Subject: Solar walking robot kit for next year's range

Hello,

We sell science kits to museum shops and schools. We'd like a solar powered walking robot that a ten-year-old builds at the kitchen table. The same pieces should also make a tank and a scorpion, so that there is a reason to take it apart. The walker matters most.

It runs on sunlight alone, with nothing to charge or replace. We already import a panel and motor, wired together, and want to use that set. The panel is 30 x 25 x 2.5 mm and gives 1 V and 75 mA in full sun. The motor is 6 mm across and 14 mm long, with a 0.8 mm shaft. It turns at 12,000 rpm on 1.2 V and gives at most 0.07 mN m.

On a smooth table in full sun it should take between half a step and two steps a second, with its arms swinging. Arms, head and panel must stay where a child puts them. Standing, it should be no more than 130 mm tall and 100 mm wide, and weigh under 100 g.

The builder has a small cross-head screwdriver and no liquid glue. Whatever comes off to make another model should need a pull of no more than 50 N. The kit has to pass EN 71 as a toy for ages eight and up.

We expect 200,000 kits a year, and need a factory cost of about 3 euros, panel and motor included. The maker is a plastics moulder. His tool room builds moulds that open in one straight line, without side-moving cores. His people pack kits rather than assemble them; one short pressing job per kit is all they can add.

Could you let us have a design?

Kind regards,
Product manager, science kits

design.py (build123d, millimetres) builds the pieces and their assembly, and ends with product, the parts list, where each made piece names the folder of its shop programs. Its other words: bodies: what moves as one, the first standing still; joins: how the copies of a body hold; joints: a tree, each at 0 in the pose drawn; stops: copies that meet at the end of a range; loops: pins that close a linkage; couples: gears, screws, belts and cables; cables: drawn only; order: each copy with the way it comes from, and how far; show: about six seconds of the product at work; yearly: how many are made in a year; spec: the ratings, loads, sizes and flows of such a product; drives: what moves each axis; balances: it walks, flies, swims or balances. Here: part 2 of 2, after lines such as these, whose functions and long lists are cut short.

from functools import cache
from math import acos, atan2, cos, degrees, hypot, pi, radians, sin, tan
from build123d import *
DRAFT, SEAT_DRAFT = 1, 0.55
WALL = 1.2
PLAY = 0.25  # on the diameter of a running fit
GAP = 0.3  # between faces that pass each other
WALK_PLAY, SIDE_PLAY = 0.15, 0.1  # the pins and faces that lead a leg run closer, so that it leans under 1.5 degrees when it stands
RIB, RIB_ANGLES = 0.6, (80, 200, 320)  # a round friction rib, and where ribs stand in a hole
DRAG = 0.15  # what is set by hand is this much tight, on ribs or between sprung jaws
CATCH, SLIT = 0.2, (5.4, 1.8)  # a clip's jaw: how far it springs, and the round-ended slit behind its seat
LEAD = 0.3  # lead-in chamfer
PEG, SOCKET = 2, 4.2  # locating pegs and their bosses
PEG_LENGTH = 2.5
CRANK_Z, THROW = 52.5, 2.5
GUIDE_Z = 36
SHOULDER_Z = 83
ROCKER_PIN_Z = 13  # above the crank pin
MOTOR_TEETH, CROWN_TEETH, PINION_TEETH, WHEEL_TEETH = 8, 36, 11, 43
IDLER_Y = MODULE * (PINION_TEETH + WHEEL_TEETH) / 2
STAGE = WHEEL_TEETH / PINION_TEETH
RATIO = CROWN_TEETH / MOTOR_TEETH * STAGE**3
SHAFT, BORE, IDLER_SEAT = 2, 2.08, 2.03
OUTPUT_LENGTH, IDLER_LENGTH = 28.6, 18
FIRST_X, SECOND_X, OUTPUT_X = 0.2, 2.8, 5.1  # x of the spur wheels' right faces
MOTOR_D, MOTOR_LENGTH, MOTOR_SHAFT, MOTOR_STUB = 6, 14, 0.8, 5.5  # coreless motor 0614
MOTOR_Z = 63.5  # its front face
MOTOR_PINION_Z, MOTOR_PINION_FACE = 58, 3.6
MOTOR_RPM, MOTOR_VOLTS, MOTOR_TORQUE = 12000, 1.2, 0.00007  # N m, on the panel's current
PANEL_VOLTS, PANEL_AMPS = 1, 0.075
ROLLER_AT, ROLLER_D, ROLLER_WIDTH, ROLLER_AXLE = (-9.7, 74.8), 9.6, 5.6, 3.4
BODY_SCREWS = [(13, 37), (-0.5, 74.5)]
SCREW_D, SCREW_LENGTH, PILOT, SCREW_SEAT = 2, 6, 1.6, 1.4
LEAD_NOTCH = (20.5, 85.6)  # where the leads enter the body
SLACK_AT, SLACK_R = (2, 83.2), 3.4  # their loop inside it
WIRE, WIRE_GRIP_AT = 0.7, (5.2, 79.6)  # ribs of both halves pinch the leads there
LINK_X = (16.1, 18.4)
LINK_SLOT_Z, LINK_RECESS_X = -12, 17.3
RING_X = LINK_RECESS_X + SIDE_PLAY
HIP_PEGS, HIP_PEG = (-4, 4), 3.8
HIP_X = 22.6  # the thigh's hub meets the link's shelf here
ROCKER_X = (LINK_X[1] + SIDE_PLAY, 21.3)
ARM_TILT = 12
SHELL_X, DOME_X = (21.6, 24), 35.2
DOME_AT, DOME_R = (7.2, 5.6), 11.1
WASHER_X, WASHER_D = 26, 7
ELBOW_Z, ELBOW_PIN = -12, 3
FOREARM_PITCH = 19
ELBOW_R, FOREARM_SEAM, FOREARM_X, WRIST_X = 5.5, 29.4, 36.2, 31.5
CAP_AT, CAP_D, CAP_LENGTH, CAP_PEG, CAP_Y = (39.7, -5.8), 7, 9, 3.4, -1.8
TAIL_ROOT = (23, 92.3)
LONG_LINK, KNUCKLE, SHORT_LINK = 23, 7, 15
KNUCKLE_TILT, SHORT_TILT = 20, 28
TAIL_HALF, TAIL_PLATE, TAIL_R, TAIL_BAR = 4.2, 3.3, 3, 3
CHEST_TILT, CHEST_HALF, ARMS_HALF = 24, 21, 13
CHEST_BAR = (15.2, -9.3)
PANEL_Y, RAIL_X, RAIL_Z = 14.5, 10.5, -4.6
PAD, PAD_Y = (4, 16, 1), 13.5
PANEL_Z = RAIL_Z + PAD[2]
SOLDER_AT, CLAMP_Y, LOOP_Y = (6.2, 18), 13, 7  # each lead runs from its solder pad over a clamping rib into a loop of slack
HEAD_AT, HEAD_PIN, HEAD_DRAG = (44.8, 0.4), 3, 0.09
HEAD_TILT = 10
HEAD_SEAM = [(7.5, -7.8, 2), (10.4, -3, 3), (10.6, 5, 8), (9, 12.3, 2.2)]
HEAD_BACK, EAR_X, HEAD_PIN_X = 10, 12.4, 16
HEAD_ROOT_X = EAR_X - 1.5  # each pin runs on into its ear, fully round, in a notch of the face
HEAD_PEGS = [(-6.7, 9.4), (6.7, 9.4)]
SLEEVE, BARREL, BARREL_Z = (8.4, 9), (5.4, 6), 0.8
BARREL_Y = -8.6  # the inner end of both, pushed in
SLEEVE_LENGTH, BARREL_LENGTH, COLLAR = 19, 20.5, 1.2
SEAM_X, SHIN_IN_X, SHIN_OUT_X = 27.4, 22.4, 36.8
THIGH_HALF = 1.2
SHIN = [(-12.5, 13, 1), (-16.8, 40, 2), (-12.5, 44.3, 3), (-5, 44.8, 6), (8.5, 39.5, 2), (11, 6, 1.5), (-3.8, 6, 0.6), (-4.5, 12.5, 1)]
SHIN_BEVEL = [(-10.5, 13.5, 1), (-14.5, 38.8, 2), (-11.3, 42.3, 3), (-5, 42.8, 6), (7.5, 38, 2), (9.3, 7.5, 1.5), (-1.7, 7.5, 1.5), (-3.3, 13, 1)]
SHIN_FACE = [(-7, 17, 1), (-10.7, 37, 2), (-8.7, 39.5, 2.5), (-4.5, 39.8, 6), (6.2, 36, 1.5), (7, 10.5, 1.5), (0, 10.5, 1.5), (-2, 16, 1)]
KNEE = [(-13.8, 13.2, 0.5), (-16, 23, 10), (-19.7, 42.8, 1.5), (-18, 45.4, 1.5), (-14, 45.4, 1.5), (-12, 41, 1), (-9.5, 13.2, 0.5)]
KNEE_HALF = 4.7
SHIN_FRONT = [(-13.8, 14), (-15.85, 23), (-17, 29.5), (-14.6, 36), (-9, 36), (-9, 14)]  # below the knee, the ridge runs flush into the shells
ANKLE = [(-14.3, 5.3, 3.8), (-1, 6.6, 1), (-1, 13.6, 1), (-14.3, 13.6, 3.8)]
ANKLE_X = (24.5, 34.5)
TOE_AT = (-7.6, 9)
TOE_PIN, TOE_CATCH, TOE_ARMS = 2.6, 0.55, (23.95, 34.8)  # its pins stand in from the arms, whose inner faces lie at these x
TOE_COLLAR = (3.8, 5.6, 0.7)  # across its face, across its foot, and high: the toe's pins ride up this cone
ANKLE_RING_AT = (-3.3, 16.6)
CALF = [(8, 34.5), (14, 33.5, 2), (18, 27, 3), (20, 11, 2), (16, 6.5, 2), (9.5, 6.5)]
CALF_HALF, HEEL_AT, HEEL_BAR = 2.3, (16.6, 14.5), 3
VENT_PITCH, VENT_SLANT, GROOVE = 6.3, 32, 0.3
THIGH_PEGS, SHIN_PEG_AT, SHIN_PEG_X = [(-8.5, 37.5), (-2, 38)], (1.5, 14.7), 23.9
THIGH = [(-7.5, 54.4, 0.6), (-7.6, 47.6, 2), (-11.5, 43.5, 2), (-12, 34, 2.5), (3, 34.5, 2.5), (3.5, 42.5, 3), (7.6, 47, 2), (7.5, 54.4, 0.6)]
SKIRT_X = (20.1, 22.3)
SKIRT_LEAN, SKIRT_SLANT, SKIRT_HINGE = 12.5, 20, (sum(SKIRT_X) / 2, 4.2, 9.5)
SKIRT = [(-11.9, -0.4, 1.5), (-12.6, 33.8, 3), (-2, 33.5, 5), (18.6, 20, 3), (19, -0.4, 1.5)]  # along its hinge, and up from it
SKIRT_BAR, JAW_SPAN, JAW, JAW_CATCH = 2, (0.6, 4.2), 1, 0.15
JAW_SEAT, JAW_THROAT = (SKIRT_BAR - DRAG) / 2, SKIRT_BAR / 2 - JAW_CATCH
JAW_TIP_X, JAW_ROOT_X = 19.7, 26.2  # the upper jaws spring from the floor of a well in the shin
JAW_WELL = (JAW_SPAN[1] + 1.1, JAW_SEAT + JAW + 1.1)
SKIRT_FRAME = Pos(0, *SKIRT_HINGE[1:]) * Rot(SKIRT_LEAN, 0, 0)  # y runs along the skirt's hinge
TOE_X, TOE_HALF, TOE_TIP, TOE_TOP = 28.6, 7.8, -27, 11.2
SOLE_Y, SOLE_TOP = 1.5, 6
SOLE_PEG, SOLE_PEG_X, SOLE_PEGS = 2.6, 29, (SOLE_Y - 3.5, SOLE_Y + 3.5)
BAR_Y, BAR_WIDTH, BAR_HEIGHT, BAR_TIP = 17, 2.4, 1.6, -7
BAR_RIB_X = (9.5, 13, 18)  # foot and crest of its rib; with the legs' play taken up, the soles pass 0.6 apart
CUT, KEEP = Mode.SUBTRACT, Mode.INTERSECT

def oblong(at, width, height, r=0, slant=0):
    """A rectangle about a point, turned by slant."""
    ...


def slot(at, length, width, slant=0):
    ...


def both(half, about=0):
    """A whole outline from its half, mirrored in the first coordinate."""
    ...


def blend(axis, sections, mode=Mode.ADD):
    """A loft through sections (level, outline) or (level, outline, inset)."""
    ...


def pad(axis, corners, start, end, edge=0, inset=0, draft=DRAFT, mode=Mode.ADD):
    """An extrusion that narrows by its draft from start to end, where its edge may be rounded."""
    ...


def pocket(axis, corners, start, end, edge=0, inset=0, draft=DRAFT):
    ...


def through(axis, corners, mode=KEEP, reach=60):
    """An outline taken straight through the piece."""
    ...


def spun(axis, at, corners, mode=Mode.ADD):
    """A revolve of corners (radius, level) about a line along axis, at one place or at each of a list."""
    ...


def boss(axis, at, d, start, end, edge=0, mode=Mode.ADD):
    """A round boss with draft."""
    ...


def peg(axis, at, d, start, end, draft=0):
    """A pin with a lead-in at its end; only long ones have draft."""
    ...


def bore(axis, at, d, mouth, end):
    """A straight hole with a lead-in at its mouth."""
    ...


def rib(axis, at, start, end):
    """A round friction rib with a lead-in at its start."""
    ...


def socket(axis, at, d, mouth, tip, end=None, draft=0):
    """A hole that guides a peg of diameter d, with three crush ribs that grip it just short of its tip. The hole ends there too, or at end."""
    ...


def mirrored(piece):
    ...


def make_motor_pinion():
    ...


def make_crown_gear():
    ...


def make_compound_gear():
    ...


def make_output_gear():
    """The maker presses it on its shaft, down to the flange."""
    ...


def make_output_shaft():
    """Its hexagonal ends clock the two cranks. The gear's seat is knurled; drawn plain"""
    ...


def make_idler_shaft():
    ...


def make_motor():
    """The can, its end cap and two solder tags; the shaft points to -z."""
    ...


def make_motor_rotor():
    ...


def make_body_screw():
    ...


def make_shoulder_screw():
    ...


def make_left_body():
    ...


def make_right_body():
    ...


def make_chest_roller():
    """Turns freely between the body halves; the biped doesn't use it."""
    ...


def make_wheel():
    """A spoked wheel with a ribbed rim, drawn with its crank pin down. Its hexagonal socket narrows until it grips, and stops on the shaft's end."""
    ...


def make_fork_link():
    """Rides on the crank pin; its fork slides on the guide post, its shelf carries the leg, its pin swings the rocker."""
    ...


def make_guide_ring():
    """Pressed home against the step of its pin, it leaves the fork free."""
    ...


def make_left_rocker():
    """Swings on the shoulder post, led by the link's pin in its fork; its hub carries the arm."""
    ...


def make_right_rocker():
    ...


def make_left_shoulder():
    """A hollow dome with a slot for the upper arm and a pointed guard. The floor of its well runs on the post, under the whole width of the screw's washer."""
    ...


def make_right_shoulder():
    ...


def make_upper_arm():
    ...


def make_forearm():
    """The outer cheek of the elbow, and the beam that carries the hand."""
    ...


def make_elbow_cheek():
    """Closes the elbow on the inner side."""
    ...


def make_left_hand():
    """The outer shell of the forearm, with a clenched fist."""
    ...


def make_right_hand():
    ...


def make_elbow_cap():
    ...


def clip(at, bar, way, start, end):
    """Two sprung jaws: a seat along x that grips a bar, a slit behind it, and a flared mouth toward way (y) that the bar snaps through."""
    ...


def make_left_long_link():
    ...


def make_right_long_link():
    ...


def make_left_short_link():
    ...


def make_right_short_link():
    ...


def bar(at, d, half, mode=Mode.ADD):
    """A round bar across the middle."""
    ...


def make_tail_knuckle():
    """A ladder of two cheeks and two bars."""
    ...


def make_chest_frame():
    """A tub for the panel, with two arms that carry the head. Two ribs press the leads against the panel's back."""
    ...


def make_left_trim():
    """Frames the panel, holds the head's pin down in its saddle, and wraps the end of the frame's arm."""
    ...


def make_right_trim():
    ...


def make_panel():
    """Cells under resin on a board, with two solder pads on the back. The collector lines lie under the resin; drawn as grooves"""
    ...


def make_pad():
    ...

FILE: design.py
def ears(way):
    """The halves of both ears on the side of the seam that way points to."""
    with BuildPart(mode=Mode.PRIVATE) as ear:
        spun("x", (0, 0), [(0, -EAR_X), (1.8, -EAR_X), (4.4, 0.3 - EAR_X, 2), (7, -9.7), (7, 9.7), (4.4, EAR_X - 0.3, 2), (1.8, EAR_X), (0, EAR_X)])
        split(bisect_by=Plane.XZ, keep=Keep.TOP if way < 0 else Keep.BOTTOM)
    add(ear.part)


def peg_corners(start):
    """Leaves the two upper corners of a head's room solid, for its pegs."""
    for x, z in HEAD_PEGS:
        pocket("y", oblong((x * 1.3, z + 2), 8.2, 8.2, 2), start, 0)


def make_face():
    """Helmet, brow, mask and chin."""
    helmet = lambda low, wide, crown, top: both([(wide - 0.6, low, 0.5), (wide, low + 1.1, 1.2), (crown, top, 0.9)])
    with BuildPart(mode=Mode.PRIVATE) as room:
        blend("y", [(0, both(HEAD_SEAM), WALL), (-3, both([(7.3, -7.7, 2), (10, -3, 3), (10.3, 5, 8), (8.4, 11.5, 2.2)]), WALL + 0.1),
                    (-5.5, both([(6.8, -7.6, 2), (9.2, -3, 3), (9.4, 4, 8), (8, 8.9, 2)]), WALL + 0.1), (BARREL_Y, both([(5.2, -6, 1), (6.2, -3, 3), (6.4, 3, 8), (5.6, 6.8, 1)]))])
        peg_corners(BARREL_Y - 1)
    with BuildPart() as part:
        blend("y", [(0, both(HEAD_SEAM)), (-3.5, both([(7.3, -7.7, 2), (10, -3, 3), (10.3, 5, 8), (8.4, 12, 2.2)])),
                    (-8.3, both([(6, -7.5, 2), (8.2, -3, 3), (8.4, 4, 8), (7, 8.5, 2)])), (-10.6, both([(4.2, -7.3, 1), (5.3, -3, 3), (5.8, 3, 8), (5, 6, 1)]))])
        blend("y", [(-2, helmet(2.4, 10.2, 8.3, 11.9)), (-5, helmet(2.6, 10.3, 7.9, 11.5)), (-8.5, helmet(3, 9.3, 7.2, 9.8)), (-12.2, helmet(3.3, 7.5, 6.5, 7.3)), (-13, helmet(4.3, 6.8, 6.3, 6.9))])
        ears(-1)
        blend("y", [(-8, both([(5.2, -7.45, 0.4), (5.4, -5.8, 0.4)])), (-12, both([(4.2, -7.3, 0.4), (4.2, -6.1, 0.4)])), (-12.6, both([(1.5, -7.2, 0.3), (1.5, -6.2, 0.3)]))])
        blend("y", [(-10, both([(3.2, -6.5), (4.4, -0.8)])), (-12, both([(0.5, -6.4), (0.5, -1.4)]))])
        blend("y", [(-10, both([(0.9, -1.2), (2.6, 3.8)])), (-12.3, both([(0.4, 0.3), (1, 3.6)]))])
        blend("y", [(-10, both([(0.5, 1.6), (4, 4)])), (-12.5, both([(0.3, 2.4), (2.4, 3.9)]))])
        for way in (-1, 1):
            pocket("y", [(way * 1.8, -0.3), (way * 5.6, 0.3), (way * 6, 2.8), (way * 2.6, 2.4)], -12, -10.1)
            boss("x", (0, 0), HEAD_PIN + PLAY, way * (EAR_X + GAP), way * (HEAD_ROOT_X - GAP), mode=CUT)
        blend("y", [(-14, both([(3.4, 7.4), (3.4, 14)])), (-6, both([(3.2, 9), (3.2, 14)])), (-4.6, both([(3, 11.4), (3, 14)]))], CUT)
        add(room.part, mode=CUT)
        socket("y", HEAD_PEGS, PEG, 0, -PEG_LENGTH, -PEG_LENGTH - 0.5)
    return part.part


def make_head_back():
    back = both([(5.5, -6.3, 1.5), (7.6, -3, 3), (8, 4.5, 8), (6.8, 9.6, 2)])
    waist = both([(7, -7.6, 2), (9.7, -3, 3), (10, 5, 8), (8.4, 11.8, 2.2)])
    with BuildPart(mode=Mode.PRIVATE) as room:
        blend("y", [(0, both(HEAD_SEAM), WALL), (6.6, waist, WALL), (HEAD_BACK - WALL, back, 0.5)])
        peg_corners(HEAD_BACK)
    with BuildPart() as part:
        blend("y", [(0, both(HEAD_SEAM)), (7, waist), (HEAD_BACK, back)])
        ears(1)
        add(room.part, mode=CUT)
        pocket("y", oblong((0, BARREL_Z), *SLEEVE, 1), 5, HEAD_BACK + 0.1, inset=-0.05, draft=0)
        for way in (-1, 1):
            peg("x", (0, 0), HEAD_PIN, way * HEAD_ROOT_X, way * HEAD_PIN_X)
        peg("y", HEAD_PEGS, PEG, 1, -PEG_LENGTH)
    return part.part


def make_barrel_sleeve():
    """Slides out of the back of the head, as far as its collar; two ribs drag in the window."""
    with BuildPart() as part:
        pad("y", oblong((0, 0), *SLEEVE, 1), 0, SLEEVE_LENGTH, draft=SEAT_DRAFT)
        pad("y", oblong((0, 0), SLEEVE[0] + 1.4, SLEEVE[1] + 0.6, 1), 0, COLLAR)
        rib("y", [(way * (SLEEVE[0] + 0.1 + DRAG - RIB) / 2, 0) for way in (-1, 1)], SLEEVE_LENGTH - 0.05, COLLAR / 2)
        pocket("y", oblong((0, 0), BARREL[0] + 0.85, BARREL[1] + 0.85, 0.6), 0, SLEEVE_LENGTH - COLLAR, draft=SEAT_DRAFT)
        pocket("y", oblong((0, 0), BARREL[0] - 0.2, BARREL[1] - 0.2, 0.6), SLEEVE_LENGTH - 2, SLEEVE_LENGTH + 0.1, draft=0)
    return part.part


def make_barrel():
    with BuildPart() as part:
        pad("y", oblong((0, 0), BARREL[0] - 0.3, BARREL[1] - 0.3, 0.6), 0, BARREL_LENGTH, draft=SEAT_DRAFT)
        pad("y", oblong((0, 0), BARREL[0] + 0.3, BARREL[1] + 0.3, 0.6), 0, COLLAR)
        rib("y", [(way * (BARREL[0] - 0.2 + DRAG - RIB) / 2, 0) for way in (-1, 1)], BARREL_LENGTH - 0.5, COLLAR / 2)
        boss("y", (0, 0), 3.4, BARREL_LENGTH - 1, BARREL_LENGTH + 1.5)
        pocket("y", oblong((0, 0), BARREL[0] - 2.4, BARREL[1] - 2.4, 0.5), 0, BARREL_LENGTH - 2, draft=SEAT_DRAFT)
        bore("y", (0, 0), 1.4, BARREL_LENGTH + 1.5, BARREL_LENGTH - 3)
    return part.part


# Legs

def shin_front(way):
    """What both shells of a shin have outside: knee ridge, calf, and the ankle drum with a lip that stops the toe and a conical collar that its arm drags on. way: 1 outward, -1 inward."""
    x = lambda depth: SEAM_X + way * depth
    (top, foot, high), base, face = TOE_COLLAR, ANKLE_X[way > 0] - way, TOE_ARMS[way > 0] + way * DRAG
    blend("x", [(SEAM_X, KNEE), (x(KNEE_HALF - 1.2), KNEE, 0.1), (x(KNEE_HALF), KNEE, 1.1)])
    pad("x", CALF, SEAM_X, x(CALF_HALF), 0.4)
    pad("x", ANKLE, SEAM_X, ANKLE_X[way > 0], 0.5)
    pad("x", [(-15.5, TOE_TOP), (-12, TOE_TOP), (-12, 13.9), (-15.3, 12.3, 0.5)], SEAM_X, ANKLE_X[way > 0] - way * 0.7)
    spun("x", TOE_AT, [(0, base), (foot / 2, base), (foot / 2, face - way * high), (top / 2, face), (0, face)])


def shin_openings(way):
    """The cores and notches that both shells have."""
    x = lambda depth: SEAM_X + way * depth
    with BuildPart(mode=Mode.PRIVATE) as knee:
        pad("x", KNEE, x(-1), x(KNEE_HALF - 1.4), inset=WALL + 0.1)
        pocket("x", [(-21, 35.3), (-14.4, 35.3), (-13.4, 29), (-15, 26), (-21, 26)], x(KNEE_HALF), x(-2))
    add(knee.part, mode=CUT)
    pocket("x", [(-13, 6.7, 2.7), (-1, 7.7), (-1, 12.4), (-13, 12.4, 2.7)], x(-1), ANKLE_X[way > 0] - way * WALL)
    pocket("x", [(-11.5, 10), (-2, 10), (-2, 17), (-12, 17)], x(-1), x(1.5))
    boss("x", TOE_AT, TOE_PIN + WALK_PLAY, TOE_ARMS[way > 0] + way * DRAG, SEAM_X, mode=CUT)
    pocket("x", THIGH, x(-0.1), x(THIGH_HALF), inset=-0.15)
    blend("x", [(x(-0.1), [(-19, 33.5), (-15.8, 34), (-16.3, 28), (-18, 27.5)]), (x(1.3), [(-19, 33.4), (-15.9, 33.9), (-16.4, 28.1), (-18, 27.6)]),
                (x(2.4), [(-19, 32.8), (-16, 33.3), (-16.2, 32), (-18.8, 31.5)])], CUT)
    clip(HEEL_AT, HEEL_BAR, 1, x(-1), x(CALF_HALF + 1))
    for rise in (-3.6, 3.6):  # these slots free the clip's jaws
        pocket("x", slot((HEEL_AT[0], HEEL_AT[1] + rise), 2 * SLIT[0], 1.2), x(-1), x(CALF_HALF + 1), draft=0)


@cache
def make_left_outer_shin():
    with BuildPart(mode=Mode.PRIVATE) as room:
        blend("x", [(SEAM_X - 1, SHIN, WALL), (SEAM_X + KNEE_HALF, SHIN, WALL + 0.2), (SHIN_OUT_X - 2.4, SHIN_BEVEL, 1), (SHIN_OUT_X - WALL, SHIN_FACE, 0.4)])
        boss("x", THIGH_PEGS, SOCKET - 0.4, SHIN_OUT_X, SEAM_X + THIGH_HALF, mode=CUT)
        boss("x", SHIN_PEG_AT, SOCKET - 0.4, SHIN_OUT_X, SEAM_X, mode=CUT)
    with BuildPart() as part:
        blend("x", [(SEAM_X, SHIN), (SEAM_X + KNEE_HALF + 0.3, SHIN, 0.15), (SHIN_OUT_X - 1.5, SHIN_BEVEL), (SHIN_OUT_X, SHIN_FACE)])
        shin_front(1)
        blend("x", [(SEAM_X + 2, SHIN_FRONT, 0.1), (SEAM_X + KNEE_HALF - 0.4, SHIN_FRONT, 0.2), (SHIN_OUT_X - 1.6, [(-10.4, 14.3), (-11.8, 23), (-12.8, 29.5), (-13.5, 35.5), (-9.3, 35.5), (-9.3, 14.3)])])
        pad("x", [(-4, 13.8, 1), (-3.4, 11, 1), (-0.6, 8.3, 1.2), (1.8, 10, 1), (2, 15, 1), (-1, 16.5, 1)], SHIN_OUT_X - 3, SHIN_OUT_X + 0.6, 0.5)
        blend("x", [(SEAM_X, [(-14.1, 13.1), (-15.1, 17.5), (-1, 18.5), (-1, 13.3)]), (SEAM_X + 4.2, [(-14, 13.2), (-15, 17.4), (-1.1, 18.4), (-1.1, 13.4)]),
                    (SHIN_OUT_X - 1.2, [(-10.9, 13.3), (-11.6, 17.3), (-1.2, 18.3), (-1.2, 13.5)]), (SHIN_OUT_X + 0.2, [(-7, 13.8), (-7.4, 17.2), (-1.4, 18.1), (-1.4, 13.9)])])
        boss("x", ANKLE_RING_AT, 6.2, SHIN_OUT_X - 5, SHIN_OUT_X + 1.6, 0.4)
        add(room.part, mode=CUT)
        shin_openings(1)
        peg("x", [*THIGH_PEGS, SHIN_PEG_AT], PEG, SEAM_X + 2, SHIN_PEG_X)
        for k in range(3):
            pocket("x", slot((2.2, 19.8 + k * VENT_PITCH), 8.5, 3, -VENT_SLANT), SHIN_OUT_X + 1, SHIN_OUT_X - 3)
        bore("x", ANKLE_RING_AT, 3.6, SHIN_OUT_X + 1.6, SHIN_OUT_X - 0.3)
        pocket("x", oblong((ANKLE_RING_AT[0], ANKLE_RING_AT[1] - 2.4), 1.1, 2.4), SHIN_OUT_X + 1.7, SHIN_OUT_X + 0.7)
        peg("z", [(SOLE_PEG_X, y) for y in SOLE_PEGS], SOLE_PEG, SOLE_TOP + 0.5, SOLE_TOP - 4)
    return part.part


def jaw_window():
    """The room between the jaws of the skirt's hinge, from inside the shin to their barbs."""
    x, span = SKIRT_HINGE[0], 2 * JAW_WELL[0]
    with BuildPart(mode=Mode.PRIVATE) as window:
        blend("x", [(SEAM_X, oblong((0, 0), span + 0.3, 2 * JAW_SEAT + 0.14)), (x - 0.4, oblong((0, 0), span + 0.1, 2 * JAW_SEAT)), (x - 0.55, oblong((0, 0), span + 0.09, 2 * JAW_THROAT))])
    return SKIRT_FRAME * window.part


def skirt_jaws():
    """Two pairs of jaws that the skirt's bar snaps into. The lower ones stand on the wall; a well round the upper ones lets them spring."""
    (near, far), (well, top), x = JAW_SPAN, JAW_WELL, SKIRT_HINGE[0]
    back = JAW_SEAT + JAW
    with BuildPart(mode=Mode.PRIVATE) as jaws:
        for way in (-1, 1):
            pad("x", oblong((way * (near + far) / 2, 0), far - near, 2 * back, 0.6), SHIN_IN_X, JAW_TIP_X, 0.45, draft=0.6)
        blend("x", [(JAW_TIP_X - 0.1, oblong((0, 0), 2 * well, 2 * JAW_THROAT + 0.9)), (x - 0.75, oblong((0, 0), 2 * well, 2 * JAW_THROAT)), (x, oblong((0, 0), 2 * well, 2 * JAW_THROAT))], CUT)
        pad("x", oblong((0, (top + 1) / 2), 2 * well + 2, top + 1), SHIN_IN_X + WALL / 2, JAW_ROOT_X + 1)
    with BuildPart(mode=Mode.PRIVATE) as relief:
        pad("x", both([(far, 0), (well, 0), (well, top)]) + [(-far, back), (far, back)], SHIN_IN_X, JAW_ROOT_X, draft=0.6)
    add(SKIRT_FRAME * jaws.part)
    add([SKIRT_FRAME * relief.part, jaw_window()], mode=CUT)


@cache
def make_left_inner_shin():
    with BuildPart() as part:
        pad("x", SHIN, SEAM_X, SHIN_IN_X, 0.45)
        shin_front(-1)
        pad("x", SHIN_FRONT, SEAM_X - 2, SHIN_IN_X + 0.15, 0.4, inset=0.1)
        pad("x", [(-14.1, 13.1), (-15.1, 17.5), (-9, 18), (-9, 13.3)], SEAM_X, SHIN_IN_X + 0.1, 0.3)
        pocket("x", SHIN, SEAM_X + 1, SHIN_IN_X + GROOVE + 1.1, inset=WALL)
        shin_openings(-1)
        for at in ((-3.5, 34), (-2.2, 26.8), (-1, 19.6)):
            pocket("x", slot(at, 15, 3.4, VENT_SLANT), SHIN_IN_X - 0.1, SHIN_IN_X + GROOVE)
        pocket("x", slot((-13.6, 36), 4.6, 1.2, 99), SHIN_IN_X - 0.1, SHIN_IN_X + GROOVE)
        boss("x", THIGH_PEGS, SOCKET + 0.2, SHIN_IN_X + 1, SEAM_X - THIGH_HALF)
        boss("x", SHIN_PEG_AT, SOCKET + 0.2, SHIN_IN_X + 1, SEAM_X)
        skirt_jaws()
        socket("x", THIGH_PEGS, PEG, SEAM_X - THIGH_HALF, SHIN_PEG_X, SHIN_PEG_X - 0.2)
        socket("x", SHIN_PEG_AT, PEG, SEAM_X, SHIN_PEG_X, SHIN_PEG_X - 0.2)
    return part.part


def make_right_outer_shin():
    return mirrored(make_left_outer_shin())


def make_right_inner_shin():
    return mirrored(make_left_inner_shin())


@cache
def make_left_thigh():
    inner, outer = SEAM_X - THIGH_HALF, SEAM_X + THIGH_HALF
    hip_z = CRANK_Z - THROW
    with BuildPart() as part:
        pad("x", THIGH, inner, outer, 0.3)
        pad("x", slot((0, hip_z), 14.6, 6.6), inner + 0.3, HIP_X)
        pad("x", oblong((0, hip_z), 3.9, 1.8), outer - 0.3, outer + 1, 0.4)
        pocket("x", oblong((0, hip_z), 1.6, 3.8, 0.6), HIP_X, inner)
        for y in HIP_PEGS:
            pocket("x", oblong((y * 0.85, hip_z + 4.9), 4.8, 3, 1), inner - 0.1, outer + 0.1, draft=0)
        socket("x", [(y, hip_z) for y in HIP_PEGS], HIP_PEG, HIP_X, outer + LEAD, draft=SEAT_DRAFT)
        socket("x", THIGH_PEGS, PEG, outer, inner - LEAD)
    return part.part


def make_right_thigh():
    return mirrored(make_left_thigh())


@cache
def make_left_skirt():
    """The tank's side skirt, folded up against the inner side of the shin. It swings open about a bar in its lower edge."""
    (inner, outer), (near, far) = SKIRT_X, JAW_SPAN
    tongue, notch = ((3.8, 28.4), 22, 7.6, 90), oblong((0, 0), 2 * far + 0.8, 5.8)
    with BuildPart(mode=Mode.PRIVATE) as tray:
        pad("x", SKIRT, outer + 0.1, outer - 0.8, inset=1.3)
        pad("x", oblong((-11, 2), 6.4, 8, 1), outer + 0.1, outer - 0.8)  # room for the toe's arm to spring
        for outline in (slot(*tongue), notch):
            pocket("x", outline, outer - 1, outer + 0.2, inset=-WALL)
    with BuildPart(mode=Mode.PRIVATE) as plate:
        pad("x", SKIRT, outer, inner, 0.9)
        add(tray.part, mode=CUT)
        pocket("x", slot(*tongue), inner - 0.1, inner + 1.1)
        for at, length, way in (((-5.9, 25.8), 8.3, -1), ((-5.4, 17.2), 8.3, -1), ((12.4, 17.4), 7.6, 1), ((11.3, 9.9), 9, 1)):
            outline = oblong(at, length, 3.8, 0.4, -SKIRT_SLANT)
            pocket("x", [(y, z, 1.7 if way * (y - at[0]) > 0 else r) for y, z, r in outline], inner - 0.1, outer + 0.1)
        pocket("x", [(-9.3, 8.2, 1.6), (-8.8, 12.6, 1.6), (11.3, 5.4, 0.4), (0, 4.8, 2)], inner - 0.1, outer + 0.1)
        pocket("x", notch, inner - 0.1, outer + 0.1)
        spun("y", (SKIRT_HINGE[0], 0), [(0, -far - 1.2), (SKIRT_BAR / 2, -far - 1.2), (SKIRT_BAR / 2, far + 1.2), (0, far + 1.2)])
        pad("x", oblong((0, 1.7), 2 * near - PLAY, 3.4), outer - 0.05, inner + 0.05, draft=0)
    with BuildPart() as part:
        add(SKIRT_FRAME * plate.part)
    return part.part


def make_right_skirt():
    return mirrored(make_left_skirt())

@cache
def make_left_toe():
    """A cap with an instep. Its two long arms spring over the ankle drum, and their pins turn in it; the inner arm is cranked, to pass behind the skirt."""
    (inner, outer), root, ceiling = TOE_ARMS, -14.8, 7.4
    nose = [(TOE_HALF, -19, 14), (3.6, TOE_TIP, 4.6)]
    plan = [(TOE_X - TOE_HALF, root + 0.2), (inner - 1.45, -10.2), (inner - 1.45, -3), (TOE_X + TOE_HALF, -3), *both(nose, TOE_X)]
    deck = [(-28, 3.2), (-19, 5.6, 10), (-12, 11.4, 3), (-4.9, 11.8, 2.6), (-4.9, 7.6, 2), (-9.7, 3.7, 2), (-11.5, 0)]
    instep = lambda wide, tip, back: both([(wide, back, 0.5), (wide, 0.6 * back + 0.4 * tip, 1.6 * wide), (0.45 * wide, tip, 0.55 * wide)], TOE_X)
    with BuildPart(mode=Mode.PRIVATE) as room:
        pad("z", both([(TOE_HALF, -3), *nose], TOE_X), -1, 12, inset=1.4)
        through("x", [(-28, -1), (-28, 1.9), (-18.5, 4.3), (root, ceiling), (root, -1)])
    with BuildPart() as part:
        pad("z", plan, 0, 12)
        through("x", [(-28, 0), *deck])
        blend("z", [(3.6, instep(6.3, -25.8, -12)), (8, instep(5.4, -23, -12.2)), (10.6, instep(3.9, -20, -12.4)), (TOE_TOP, instep(2.9, -18.6, -12.6))])
        add(room.part, mode=CUT)
        blend("z", [(2, instep(5, -24.2, -12)), (7.4, instep(4.2, -21.8, -12.2)), (9.9, instep(2.6, -18.9, -12.4))], CUT)
        between = [(TOE_X - TOE_HALF + 1.5, root), (inner, -10.4), (inner, 1), (outer, 1), (outer, root)]
        rounded = [(x, y, 1) if y == root else (x, y) for x, y in between]
        blend("z", [(-1, between, -0.15), (ceiling, between, -0.03)], CUT)
        blend("z", [(ceiling, rounded, -0.03), (TOE_AT[1], rounded), (13, rounded, -0.06)], CUT)
        pocket("z", slot((SEAM_X, root), 4.6, 2.2, 90), 7, 13)
        pocket("x", [(-18.5, -1), (-18.5, 3), (-14, 5), (-10.5, 6.4), (0, 6.4), (0, -1)], TOE_X - TOE_HALF - 1, TOE_X - 4, draft=0)
        for arm, way in ((inner, 1), (outer, -1)):
            peg("x", TOE_AT, TOE_PIN, arm - way * 0.5, arm + way * (DRAG + TOE_CATCH))
    return part.part


def make_right_toe():
    return mirrored(make_left_toe())


def make_heel_jaw():
    """Two cheeks, a bar and a hooked tip. It stands open, and folds up against the calf."""
    cheek = CALF_HALF + 0.2
    with BuildPart() as part:
        for end in (-8, 4):
            pad("z", oblong((0, 8), 2 * cheek + 4.4, 26), 0, end)
        through("x", [(-3, 3, 2.8), (15, 2.4, 5), (19, -1.5, 1.5), (16.5, -6, 0.8), (13.5, -2.2, 1.5), (4, -2, 3), (1.5, -3.2, 2), (-3, -3, 2.8)])
        for end in (-8, 4):
            pocket("z", oblong((0, 4.5), 2 * cheek, 21), 0, end, draft=-DRAFT)
        bar((0, 0), HEEL_BAR, cheek + 1)
    return part.part


def make_sole():
    """The same front and rear, so that it serves both feet. Its two bars reach in past the robot's middle."""
    across = lambda half: [(x, y) + tuple(r) for x, y, *r in half] + [(x, -y) + tuple(r) for x, y, *r in reversed(half)]
    span = lambda start, end, y, half: [(start, y - half), (end, y - half), (end, y + half), (start, y + half)]
    edge, (foot, crest, heel) = TOE_X + TOE_HALF - 1.8, BAR_RIB_X
    deck = across([(edge, 18.4, 2), (19, 18.4, 0.5)])
    deck_top = across([(edge - 1, 14, 2), (22.8, 14, 0.5)])
    with BuildPart() as part:
        blend("z", [(0, deck), (1.8, deck, 0.1), (4.6, deck_top)])
        blend("z", [(0, oblong((25, 0), 20, 15.5, 1)), (2.4, oblong((25, 0), 19.8, 15, 1)), (SOLE_TOP - 0.6, oblong((24.8, 0), 17, 9, 1))])
        for way in (-1, 1):
            y = way * BAR_Y
            pad("z", oblong(((BAR_TIP + 21) / 2, y), 21 - BAR_TIP, BAR_WIDTH, 1), 0, BAR_HEIGHT, 0.6)
            blend("z", [(0, span(foot - 1, 21, y, 1.25)), (BAR_HEIGHT, span(foot, 20.8, y, 1.15)), (4, span(crest, heel, y, 0.6))])
            boss("z", (18.6, way * 9.3), 6.4, 0, 3.8, 0.4)
        pocket("z", deck_top, -0.1, 3.2, inset=0.3)
        pocket("z", oblong((23.3, 0), 3.6, 7.6, 1), -0.1, 4.1)
        for way in (-1, 1):
            boss("z", (18.6, way * 9.3), 3, 3.8, 0, mode=CUT)
            pocket("z", oblong((edge + 0.5, way * 8.4), 2.2, 1.2), -0.1, SOLE_TOP)
        pocket("z", oblong((15, 0), 2.6, 1.1), -0.1, 2)
        pad("z", oblong((SEAM_X + 0.8, 0), 7.5, 12, 1.5), 4, SOLE_TOP)
        for y in SOLE_PEGS:
            boss("z", (SOLE_PEG_X, y - SOLE_Y), 5.2, 4, 0.5)
            socket("z", (SOLE_PEG_X, y - SOLE_Y), SOLE_PEG, SOLE_TOP, SOLE_TOP - 4, 0)
        boss("z", (18.8, 0), 3, SOLE_TOP - 0.6, 0, mode=CUT)
    return part.part


# Where the pieces stand. The left foot is on the floor, the right one is lifted by twice the throw.

FLIP = Rot(0, 0, 180)
crank = Pos(0, 0, CRANK_Z)
idler = Pos(0, IDLER_Y, CRANK_Z)
left_pin, right_pin = Pos(0, 0, CRANK_Z - THROW), Pos(0, 0, CRANK_Z + THROW)
lifted = Pos(0, 0, 2 * THROW)
shoulder = Pos(0, 0, SHOULDER_Z)
shell = shoulder * Rot(ARM_TILT, 0, 0)
upper_arm = shell * Pos(0, DOME_AT[0], 0)
elbow = upper_arm * Pos(0, 0, ELBOW_Z) * Rot(FOREARM_PITCH - ARM_TILT, 0, 0)
long_link = Pos(0, *TAIL_ROOT)
knuckle = long_link * Pos(0, -LONG_LINK, 0) * Rot(KNUCKLE_TILT, 0, 0)
short_link = knuckle * Pos(0, -KNUCKLE, 0) * Rot(SHORT_TILT - KNUCKLE_TILT, 0, 0)
chest_bar = short_link * Pos(0, -SHORT_LINK, 0) * Rot(CHEST_TILT - SHORT_TILT, 0, 0)
chest = chest_bar * Pos(0, -CHEST_BAR[0], -CHEST_BAR[1])
head = chest * Pos(0, *HEAD_AT) * Rot(HEAD_TILT - CHEST_TILT, 0, 0)
barrel = head * Pos(0, BARREL_Y, BARREL_Z)
motor = Pos(0, IDLER_Y, MOTOR_Z)

if __name__ == "__main__":
    compound_gear, wheel, fork_link, guide_ring = make_compound_gear(), make_wheel(), make_fork_link(), make_guide_ring()
    arm, forearm, elbow_cheek, elbow_cap = make_upper_arm(), make_forearm(), make_elbow_cheek(), make_elbow_cap()
    body_screw, shoulder_screw, foam_pad = make_body_screw(), make_shoulder_screw(), make_pad()
    heel_jaw, sole = make_heel_jaw(), make_sole()
    assembly = Compound(children=[
        Location() * make_left_body(),  # Left body-1
        Location() * make_right_body(),  # Right body-1
        *[Pos(-SCREW_SEAT, *at) * Rot(0, -90, 0) * body_screw for at in BODY_SCREWS],  # Body screw
        Pos(0, *ROLLER_AT) * make_chest_roller(),  # Chest roller-1
        motor * make_motor(),  # Motor-1
        motor * make_motor_rotor(),  # Motor rotor-1
        Pos(0, IDLER_Y, MOTOR_PINION_Z) * make_motor_pinion(),  # Motor pinion-1
        idler * Pos(-IDLER_LENGTH / 2, 0, 0) * Rot(0, 90, 0) * make_idler_shaft(),  # Idler shaft-1
        idler * make_crown_gear(),  # Crown gear-1
        crank * Pos(FIRST_X, 0, 0) * compound_gear,  # Compound gear-1
        idler * Pos(SECOND_X, 0, 0) * compound_gear,  # Compound gear-2
        crank * Pos(OUTPUT_X, 0, 0) * make_output_gear(),  # Output gear-1
        crank * Rot(0, 90, 90) * make_output_shaft(),  # Output shaft-1
        *[crank * Rot(0, turn, 0) * wheel for turn in (0, 180)],  # Wheel
        *[place * fork_link for place in (left_pin, right_pin * FLIP)],  # Fork link
        *[place * Pos(RING_X, 0, GUIDE_Z) * guide_ring for place in (Location(), FLIP)],  # Guide ring
        shoulder * make_left_rocker(),  # Left rocker-1
        shoulder * make_right_rocker(),  # Right rocker-1
        shell * make_left_shoulder(),  # Left shoulder-1
        shell * make_right_shoulder(),  # Right shoulder-1
        *[shoulder * Pos(way * WASHER_X, 0, 0) * Rot(0, way * 90, 0) * shoulder_screw for way in (1, -1)],  # Shoulder screw
        *[place * arm for place in (upper_arm, upper_arm * FLIP)],  # Upper arm
        *[elbow * Rot(0, turn, 0) * forearm for turn in (0, 180)],  # Forearm
        *[elbow * Rot(0, turn, 0) * elbow_cheek for turn in (0, 180)],  # Elbow cheek
        elbow * make_left_hand(),  # Left hand-1
        elbow * make_right_hand(),  # Right hand-1
        *[elbow * Pos(way * CAP_AT[0], CAP_Y, CAP_AT[1]) * elbow_cap for way in (1, -1)],  # Elbow cap
        long_link * make_left_long_link(),  # Left long link-1
        long_link * make_right_long_link(),  # Right long link-1
        knuckle * make_tail_knuckle(),  # Tail knuckle-1
        short_link * make_left_short_link(),  # Left short link-1
        short_link * make_right_short_link(),  # Right short link-1
        chest * make_chest_frame(),  # Chest frame-1
        *[chest * Pos(way * RAIL_X, PAD_Y, RAIL_Z) * foam_pad for way in (1, -1)],  # Pad
        chest * Pos(0, PANEL_Y, PANEL_Z) * make_panel(),  # Solar panel-1
        chest * make_left_trim(),  # Left trim-1
        chest * make_right_trim(),  # Right trim-1
        head * make_face(),  # Face-1
        head * make_head_back(),  # Head back-1
        barrel * make_barrel_sleeve(),  # Barrel sleeve-1
        barrel * make_barrel(),  # Barrel-1
        Location() * make_left_thigh(),  # Left thigh-1
        Location() * make_left_outer_shin(),  # Left outer shin-1
        Location() * make_left_inner_shin(),  # Left inner shin-1
        Location() * make_left_skirt(),  # Left skirt-1
        Location() * make_left_toe(),  # Left toe-1
        lifted * make_right_thigh(),  # Right thigh-1
        lifted * make_right_outer_shin(),  # Right outer shin-1
        lifted * make_right_inner_shin(),  # Right inner shin-1
        lifted * make_right_skirt(),  # Right skirt-1
        lifted * make_right_toe(),  # Right toe-1
        *[place * heel_jaw for place in (Pos(SEAM_X, *HEEL_AT), lifted * Pos(-SEAM_X, *HEEL_AT))],  # Heel jaw
        *[place * sole for place in (Pos(0, SOLE_Y, 0), lifted * Pos(0, SOLE_Y, 0) * FLIP)],  # Sole
    ])


BLUE = ["Left body", "Right body", "Chest frame", "Barrel", "Barrel sleeve", "Left rocker", "Right rocker", "Upper arm", "Wheel", "Left skirt", "Right skirt",
        "Left inner shin", "Right inner shin", "Left outer shin", "Right outer shin", "Face", "Tail knuckle", "Elbow cap"]
WHITE = ["Left trim", "Right trim", "Guide ring", "Chest roller", "Elbow cheek", "Left thigh", "Right thigh", "Left toe", "Right toe", "Forearm", "Left shoulder", "Right shoulder",
         "Heel jaw", "Head back", "Left short link", "Right short link", "Left long link", "Right long link", "Fork link", "Sole", "Left hand", "Right hand"]
GEARS = ["Motor pinion", "Crown gear", "Compound gear", "Output gear"]
MOTOR = "coreless DC motor 6 x 14, 1.2 V 30 mA 12000 rpm"


def made(names, material, finish):
    return {name: {"folder": name.lower().replace(" ", "_"), "material": material, "finish": finish} for name in names}


def at(place, *point):
    return [round(v, 3) for v in (place * Pos(*point)).position]


def way_of(place, *vector):
    return [round(b - a, 4) for a, b in zip(place.position, (place * Pos(*vector)).position)]


def hinge(name, on, place, **more):
    return {"name": name, "type": "hinge", "on": on, "moves": name, "at": at(place, 0, 0, 0), "axis": [1, 0, 0], **more}


def plug(name, on, place, way, travel, **more):
    """A piece that sticks on pegs, and is pulled off when the kit is rebuilt."""
    return {"name": name, "type": "slide", "on": on, "moves": name, "at": at(place, 0, 0, 0), "axis": way, "range": [0, travel], "comes_out": True, "lifted": True, **more}


def put(copy, way=None, travel=12):
    return {"put": [copy], **({"from": way, "travel": travel} if way else {})}


def lead(way, colour):
    """From a pad under the panel, through its clamp and a loop of slack, under the bridges of the tail links, round their root and through a second loop and the grip to a tag of the motor."""
    body, x, (pad_x, pad_y) = Location(), way * 0.45, SOLDER_AT
    under, over_bar, bridged = PANEL_Z - WIRE / 2 + 0.05, TAIL_BAR / 2 + WIRE, 1.4
    stations = [("chest", chest, (way * pad_x, pad_y, under - 0.1), FRONT),
                ("chest", chest, (way * pad_x, CLAMP_Y, under), FRONT),
                ("chest", chest, (way * pad_x, LOOP_Y, under - 0.2), FRONT),
                ("chest", chest, ((way * pad_x + x) / 2, LOOP_Y - pad_x / 2, under - 0.6), (-way, 0, 0)),
                ("chest", chest, (x, LOOP_Y, under - 1.2), (0, 1, -0.2)),
                ("tail tip", short_link, (x, -SHORT_LINK, over_bar), (0, 1, -0.2)),
                ("tail tip", short_link, (x, -SHORT_LINK / 2, bridged), BACK),
                ("tail knuckle", knuckle, (x, -KNUCKLE, over_bar), BACK),
                ("tail knuckle", knuckle, (x, 0, over_bar), BACK),
                ("tail", long_link, (x, SLIT[0] - LONG_LINK, bridged), BACK),
                ("tail", long_link, (x, -SLIT[0], bridged), BACK),
                ("tail", long_link, (x, 0, over_bar + 0.3), BACK),
                ("body", body, (x, TAIL_ROOT[0] + 3, TAIL_ROOT[1] - 3), DOWN),
                ("body", body, (x, *LEAD_NOTCH), FRONT),
                ("body", body, (x, SLACK_AT[0], SLACK_AT[1] + SLACK_R), FRONT),
                ("body", body, (x, SLACK_AT[0] - SLACK_R, SLACK_AT[1]), DOWN),
                ("body", body, (0, WIRE_GRIP_AT[0] - 2.5, WIRE_GRIP_AT[1] + way * 0.4), BACK),
                ("body", body, (0, WIRE_GRIP_AT[0] + 1, WIRE_GRIP_AT[1] + way * 0.4), BACK),
                ("body", motor, (way * 0.9, 0, MOTOR_LENGTH + 0.8), (0, 1, -1))]
    return {"d": WIRE, "finish": colour, "through": [[on, at(place, *point), way_of(place, *heading)] for on, place, point, heading in stations]}


# Each side: its name, the number of its copies, the way outward, and its crank pin
SIDES = [("Left", 1, 1, left_pin), ("Right", 2, -1, right_pin)]
X, BACK, UP = [1, 0, 0], [0, 1, 0], [0, 0, 1]
RIGHT, FRONT, DOWN = [-1, 0, 0], [0, -1, 0], [0, 0, -1]
# The joints that are set by hand have no stops of their own: each range ends where two pieces of the biped meet
SHOULDER_RANGE, ARM_RAISED = [-298, 17], -180
ELBOW_RANGE, HEEL_RANGE = [-15, 194], [-63, 84]
# For the other two models each leg is pulled off its hip pegs and the sole off the leg: the toe then swings down as a claw, and the skirt opens as the tank's side
HIP_PULL, SOLE_PULL, TOE_RANGE, SKIRT_RANGE = 30, 40, [0, 100], [0, 182]
TAIL_RANGE, KNUCKLE_RANGE, TIP_RANGE, CHEST_RANGE = [-214, 0], [-9, 101], [0, 112], [0, 112]
SLEEVE_TRAVEL, BARREL_TRAVEL = HEAD_BACK - WALL - BARREL_Y - COLLAR, SLEEVE_LENGTH - 2 * COLLAR
STALL = round(MOTOR_TORQUE * RATIO / 2, 3)  # four moulded meshes pass about half of the motor's torque
RAISED = {"tail": -120}
UNFOLDED = {**RAISED, "tail tip": 45, "chest": 45}

bodies = {
    "body": [],
    "crank": ["Output shaft-1", "Output gear-1", "Wheel-1", "Wheel-2"],
    "second gear": ["Compound gear-2"],
    "first gear": ["Compound gear-1"],
    "crown": ["Crown gear-1"],
    "rotor": ["Motor rotor-1", "Motor pinion-1"],
    "roller": ["Chest roller-1"],
    "tail": ["Left long link-1", "Right long link-1"],
    "tail knuckle": ["Tail knuckle-1"],
    "tail tip": ["Left short link-1", "Right short link-1"],
    "chest": ["Chest frame-1", "Pad-1", "Pad-2", "Solar panel-1", "Left trim-1", "Right trim-1"],
    "head": ["Face-1", "Head back-1"],
    "sleeve": ["Barrel sleeve-1"],
    "barrel": ["Barrel-1"],
}
joins = [
    ["Left body-1", "Right body-1", "press"],
    ["Motor-1", "Left body-1", "press"], ["Motor-1", "Right body-1", "press"],  # laid in its cradle and squeezed there by the body screws
    ["Motor rotor-1", "Motor pinion-1", "press"], ["Output shaft-1", "Output gear-1", "press"],
    ["Left long link-1", "Right long link-1", "press"], ["Left short link-1", "Right short link-1", "press"], ["Face-1", "Head back-1", "press"],
]
joints = [
    hinge("crank", "body", crank), hinge("second gear", "body", idler), hinge("first gear", "body", crank), hinge("crown", "body", idler),
    hinge("rotor", "body", motor, axis=UP), hinge("roller", "body", Pos(0, *ROLLER_AT)),
    hinge("tail", "body", long_link, range=TAIL_RANGE, holds_by=["Left long link-1", "Left body-1"]),
    hinge("tail knuckle", "tail", knuckle, range=KNUCKLE_RANGE, after=RAISED, holds_by=["Tail knuckle-1", "Left long link-1"]),
    hinge("tail tip", "tail knuckle", short_link, range=TIP_RANGE, after=RAISED, holds_by=["Left short link-1", "Tail knuckle-1"]),
    hinge("chest", "tail tip", chest_bar, range=CHEST_RANGE, after=RAISED, holds_by=["Chest frame-1", "Left short link-1"]),
    hinge("head", "chest", head, after=UNFOLDED, holds_by=["Head back-1", "Left trim-1"]),
    {"name": "sleeve", "type": "slide", "on": "head", "moves": "sleeve", "at": at(barrel, 0, 0, 0), "axis": way_of(head, *BACK), "range": [0, SLEEVE_TRAVEL],
     "holds_by": ["Barrel sleeve-1", "Head back-1"]},
    {"name": "barrel", "type": "slide", "on": "sleeve", "moves": "barrel", "at": at(barrel, 0, 0, 0), "axis": way_of(head, *BACK), "range": [0, BARREL_TRAVEL],
     "holds_by": ["Barrel-1", "Barrel sleeve-1"]},
]
loops, limb_groups, limb_steps = [], [], []
for side, n, way, pin in SIDES:
    leg, rocker, arm, elbow_name = (f"{side.lower()} {limb}" for limb in ("leg", "rocker", "shoulder", "elbow"))
    shin, foot, toe, heel, skirt = (f"{side.lower()} {limb}" for limb in ("shin", "sole", "toe", "heel", "skirt"))
    lowered = {"crank": 180 * (n - 1)}
    stripped = {**lowered, shin: HIP_PULL, foot: SOLE_PULL}
    outward, inward, rise = [way, 0, 0], [-way, 0, 0], pin * left_pin.inverse()
    bodies[leg] = [f"Fork link-{n}"]
    bodies[shin] = [f"{side} {piece}-1" for piece in ("thigh", "outer shin", "inner shin")]
    bodies[foot] = [f"Sole-{n}"]
    bodies[toe] = [f"{side} toe-1"]
    bodies[skirt] = [f"{side} skirt-1"]
    bodies[rocker] = [f"{side} rocker-1"]
    bodies[arm] = [f"{side} shoulder-1", f"Upper arm-{n}"]
    bodies[elbow_name] = [f"Forearm-{n}", f"Elbow cheek-{n}", f"{side} hand-1", f"Elbow cap-{n}"]
    bodies[heel] = [f"Heel jaw-{n}"]
    joins += [[a, b, "press"] for a, b in (
        ("Output shaft-1", f"Wheel-{n}"), (f"{side} body-1", f"Guide ring-{n}"), (f"{side} outer shin-1", f"{side} inner shin-1"),
        (f"{side} outer shin-1", f"{side} thigh-1"), (f"Upper arm-{n}", f"{side} shoulder-1"),
        (f"Forearm-{n}", f"Elbow cheek-{n}"), (f"{side} hand-1", f"Forearm-{n}"), (f"{side} hand-1", f"Elbow cap-{n}"), (f"{side} trim-1", "Chest frame-1"))]
    joins += [[f"{side} toe-1", f"{side} {shell_half} shin-1", "snap"] for shell_half in ("outer", "inner")]
    joins += [[a, b, "snap"] for a, b in (
        (f"{side} short link-1", "Chest frame-1"), ("Tail knuckle-1", f"{side} short link-1"), (f"{side} long link-1", "Tail knuckle-1"), (f"{side} long link-1", f"{side} body-1"),
        (f"Heel jaw-{n}", f"{side} outer shin-1"), (f"Heel jaw-{n}", f"{side} inner shin-1"), (f"{side} skirt-1", f"{side} inner shin-1"))]
    joins += [[f"Pad-{n}", "Chest frame-1", "glue"], [f"Pad-{n}", "Solar panel-1", "glue"]]  # the pads are double-sided tape
    joints += [
        hinge(leg, "crank", pin * Pos(way * LINK_X[1], 0, 0)),
        hinge(rocker, "body", shoulder * Pos(way * ROCKER_X[1], 0, 0)),
        hinge(arm, rocker, shoulder * Pos(way * SHELL_X[0], 0, 0), range=SHOULDER_RANGE, after=lowered, holds_by=[f"{side} shoulder-1", f"{side} rocker-1"]),
        hinge(elbow_name, arm, elbow * Pos(way * FOREARM_SEAM, 0, 0), range=ELBOW_RANGE, after={arm: ARM_RAISED}, holds_by=[f"Forearm-{n}", f"Upper arm-{n}"]),
        plug(shin, leg, pin * Pos(way * HIP_X, HIP_PEGS[0], 0), outward, HIP_PULL, after=lowered, holds_by=[f"{side} thigh-1", f"Fork link-{n}"]),
        plug(foot, shin, rise * Pos(way * SOLE_PEG_X, SOLE_PEGS[0], SOLE_TOP), DOWN, SOLE_PULL, after={**lowered, shin: HIP_PULL}, holds_by=[f"Sole-{n}", f"{side} outer shin-1"]),
        hinge(heel, shin, rise * Pos(way * SEAM_X, *HEEL_AT), range=HEEL_RANGE, holds_by=[f"Heel jaw-{n}", f"{side} outer shin-1"]),
        hinge(toe, shin, rise * Pos(way * TOE_ARMS[1], *TOE_AT), range=TOE_RANGE, after=stripped, lifted=True, holds_by=[f"{side} toe-1", f"{side} outer shin-1"]),
        hinge(skirt, shin, rise * Pos(way * SKIRT_HINGE[0], *SKIRT_HINGE[1:]), axis=way_of(SKIRT_FRAME, 0, -way, 0), range=SKIRT_RANGE, after=stripped, lifted=True,
              holds_by=[f"{side} skirt-1", f"{side} inner shin-1"]),
    ]
    loops += [
        {"type": "slot", "between": [leg, "body"], "at": [way * LINK_RECESS_X, 0, GUIDE_Z], "axis": X, "along": UP},
        {"type": "slot", "between": [rocker, leg], "at": at(pin, way * sum(ROCKER_X) / 2, 0, ROCKER_PIN_Z), "axis": X, "along": UP},
    ]
    limb_groups += [
        {"group": f"{side} arm", "steps": [put(f"Upper arm-{n}"), put(f"Elbow cheek-{n}", inward), put(f"Forearm-{n}", outward), put(f"{side} hand-1", outward),
                                           put(f"Elbow cap-{n}", way_of(elbow, *BACK))]},
        {"group": f"{side} shin", "steps": [put(f"{side} outer shin-1"), put(f"{side} thigh-1", inward), put(f"{side} inner shin-1", inward),
                                            put(f"{side} skirt-1", inward), put(f"Sole-{n}", DOWN)]},
    ]
    limb_steps += [put(copy, outward, 25) for copy in (f"Wheel-{n}", f"Fork link-{n}", f"Guide ring-{n}", f"{side} rocker-1", f"{side} shoulder-1", f"Shoulder screw-{n}")]
    limb_steps += [put(f"@{side} shin", outward, 50), put(f"{side} toe-1", FRONT, 20), put(f"Heel jaw-{n}", BACK), put(f"@{side} arm", outward, 25)]

product = {
    "name": "3-in-1 solar robot kit, built as the biped",
    "yearly": 200000,
    "pieces": {
        **made(BLUE, "ABS", "#2449b4 plastic"),
        **made(WHITE, "ABS", "#e6e6e4 plastic"),
        **made(GEARS, "acetal (POM)", "white plastic"),
        **made(["Output shaft"], "cold-heading steel C10C", "nickel"),
        **made(["Pad"], "foam", "white foam"),
        "Idler shaft": {"bought": f"ISO2338 {SHAFT}x{IDLER_LENGTH}"},
        "Body screw": {"bought": f"TAPPING {SCREW_D}x{SCREW_LENGTH}"},
        "Shoulder screw": {"bought": f"washer-head tapping screw {SCREW_D} x {SCREW_LENGTH}, cross recess", "material": "steel", "finish": "nickel", "grams": 0.35,
                           "threads": [{"male": True, "d": SCREW_D, "pitch": -0.9, "from": [0, 0, 0], "to": [0, 0, -SCREW_LENGTH]}]},
        # One bought motor, as its can and its shaft
        "Motor": {"bought": MOTOR, "material": "steel", "finish": "nickel", "grams": 1.5},
        "Motor rotor": {"bought": MOTOR, "material": "steel", "finish": "steel", "grams": 0.07},
        "Solar panel": {"bought": "solar panel 30 x 25, 1 V 75 mA", "material": "epoxy", "finish": "#1a1838 plastic", "grams": 3},
    },
    "bodies": bodies,
    "joins": joins,
    "joints": joints,
    "stops": [
        {"joint": "tail", "at": TAIL_RANGE[0], "between": ["Barrel-1", "Left body-1"]},
        {"joint": "tail", "at": TAIL_RANGE[1], "between": ["Tail knuckle-1", "Left body-1"]},
        {"joint": "sleeve", "at": 0, "between": ["Barrel sleeve-1", "Face-1"]},
        {"joint": "sleeve", "at": SLEEVE_TRAVEL, "between": ["Barrel sleeve-1", "Head back-1"]},
        {"joint": "barrel", "at": 0, "between": ["Barrel-1", "Face-1"]},
        {"joint": "barrel", "at": BARREL_TRAVEL, "between": ["Barrel-1", "Barrel sleeve-1"]},
    ],
    "loops": loops,
    "couples": [
        {"follows": "second gear", "drive": "crank", "ratio": -STAGE, "between": ["Compound gear-2", "Output gear-1"]},
        {"follows": "first gear", "drive": "second gear", "ratio": -STAGE, "between": ["Compound gear-1", "Compound gear-2"]},
        {"follows": "crown", "drive": "first gear", "ratio": -STAGE, "between": ["Crown gear-1", "Compound gear-1"]},
        {"follows": "rotor", "drive": "crown", "ratio": CROWN_TEETH / MOTOR_TEETH, "between": ["Motor pinion-1", "Crown gear-1"]},
    ],
    # A stride asks 2.5 mN m to lift and rock the robot, and about 4 with the friction of its pins
    "drives": [{"joint": "crank", "by": ["Motor-1", "Motor rotor-1"], "rated": 0.004, "peak": STALL, "speed": round(6 * MOTOR_RPM * PANEL_VOLTS / MOTOR_VOLTS / RATIO)}],
    "balances": True,
    # Supply: the solar panel, 1 V and 75 mA in full sun, straight to the motor (30 mA running) by the red and the blue lead.
    # There is no battery, switch, driver, sensor or stop button: shade stops it.
    # Panel and motor come wired together. The leads are drawn at one length; their loops of slack pay out as the tail bends
    "cables": [lead(1, "red plastic"), lead(-1, "blue plastic")],
    # The maker supplies the axle with its gear on. The wheels go on its hexagons with their crank pins opposite.
    "order": [
        {"group": "motor", "steps": [{"put": ["Motor-1", "Motor rotor-1"]}, put("Motor pinion-1", DOWN)]},
        {"group": "axle", "steps": [put("Output shaft-1"), put("Output gear-1", X)]},
        {"group": "long link", "steps": [put("Left long link-1"), put("Right long link-1", RIGHT)]},
        {"group": "short link", "steps": [put("Left short link-1"), put("Right short link-1", RIGHT)]},
        {"group": "head", "steps": [put("Head back-1"), put("Barrel sleeve-1", way_of(head, *FRONT), 25), put("Barrel-1", way_of(head, *FRONT), 25), put("Face-1", way_of(head, *FRONT))]},
        {"group": "chest", "steps": [put("Chest frame-1"), *[put(copy, way_of(short_link, *BACK), 30) for copy in ("@short link", "Tail knuckle-1")], put("@long link", BACK, 20),
                                     *[put(copy, way_of(chest, *UP), 15) for copy in ("Pad-1", "Pad-2", "Solar panel-1", "@head", "Left trim-1", "Right trim-1")]]},
        *limb_groups,
        put("Left body-1"),
        *[put(copy, RIGHT, 30) for copy in ("@axle", "Idler shaft-1", "Compound gear-2", "Compound gear-1", "@motor", "Crown gear-1", "Chest roller-1", "Right body-1", "Body screw-1", "Body screw-2")],
        put("@chest", FRONT, 60),
        *limb_steps,
    ],
    "show": [
        {"move": {"tail": -25, "head": -8, "left shoulder": -70, "right shoulder": -70, "left elbow": 55, "right elbow": 55}, "seconds": 1},
        {"move": {"tail": 0, "head": 0, "left shoulder": 0, "right shoulder": 0, "left elbow": 0, "right elbow": 0}, "seconds": 0.9},
        {"move": {"crank": -720}, "seconds": 4.4, "steady": True},
    ],
    "spec": {"size": [None, None, 117], "grams": 87, "volts": PANEL_VOLTS, "watts": PANEL_VOLTS * PANEL_AMPS, "loads": [{"joint": "crank", "newton_metres": STALL}]},
}
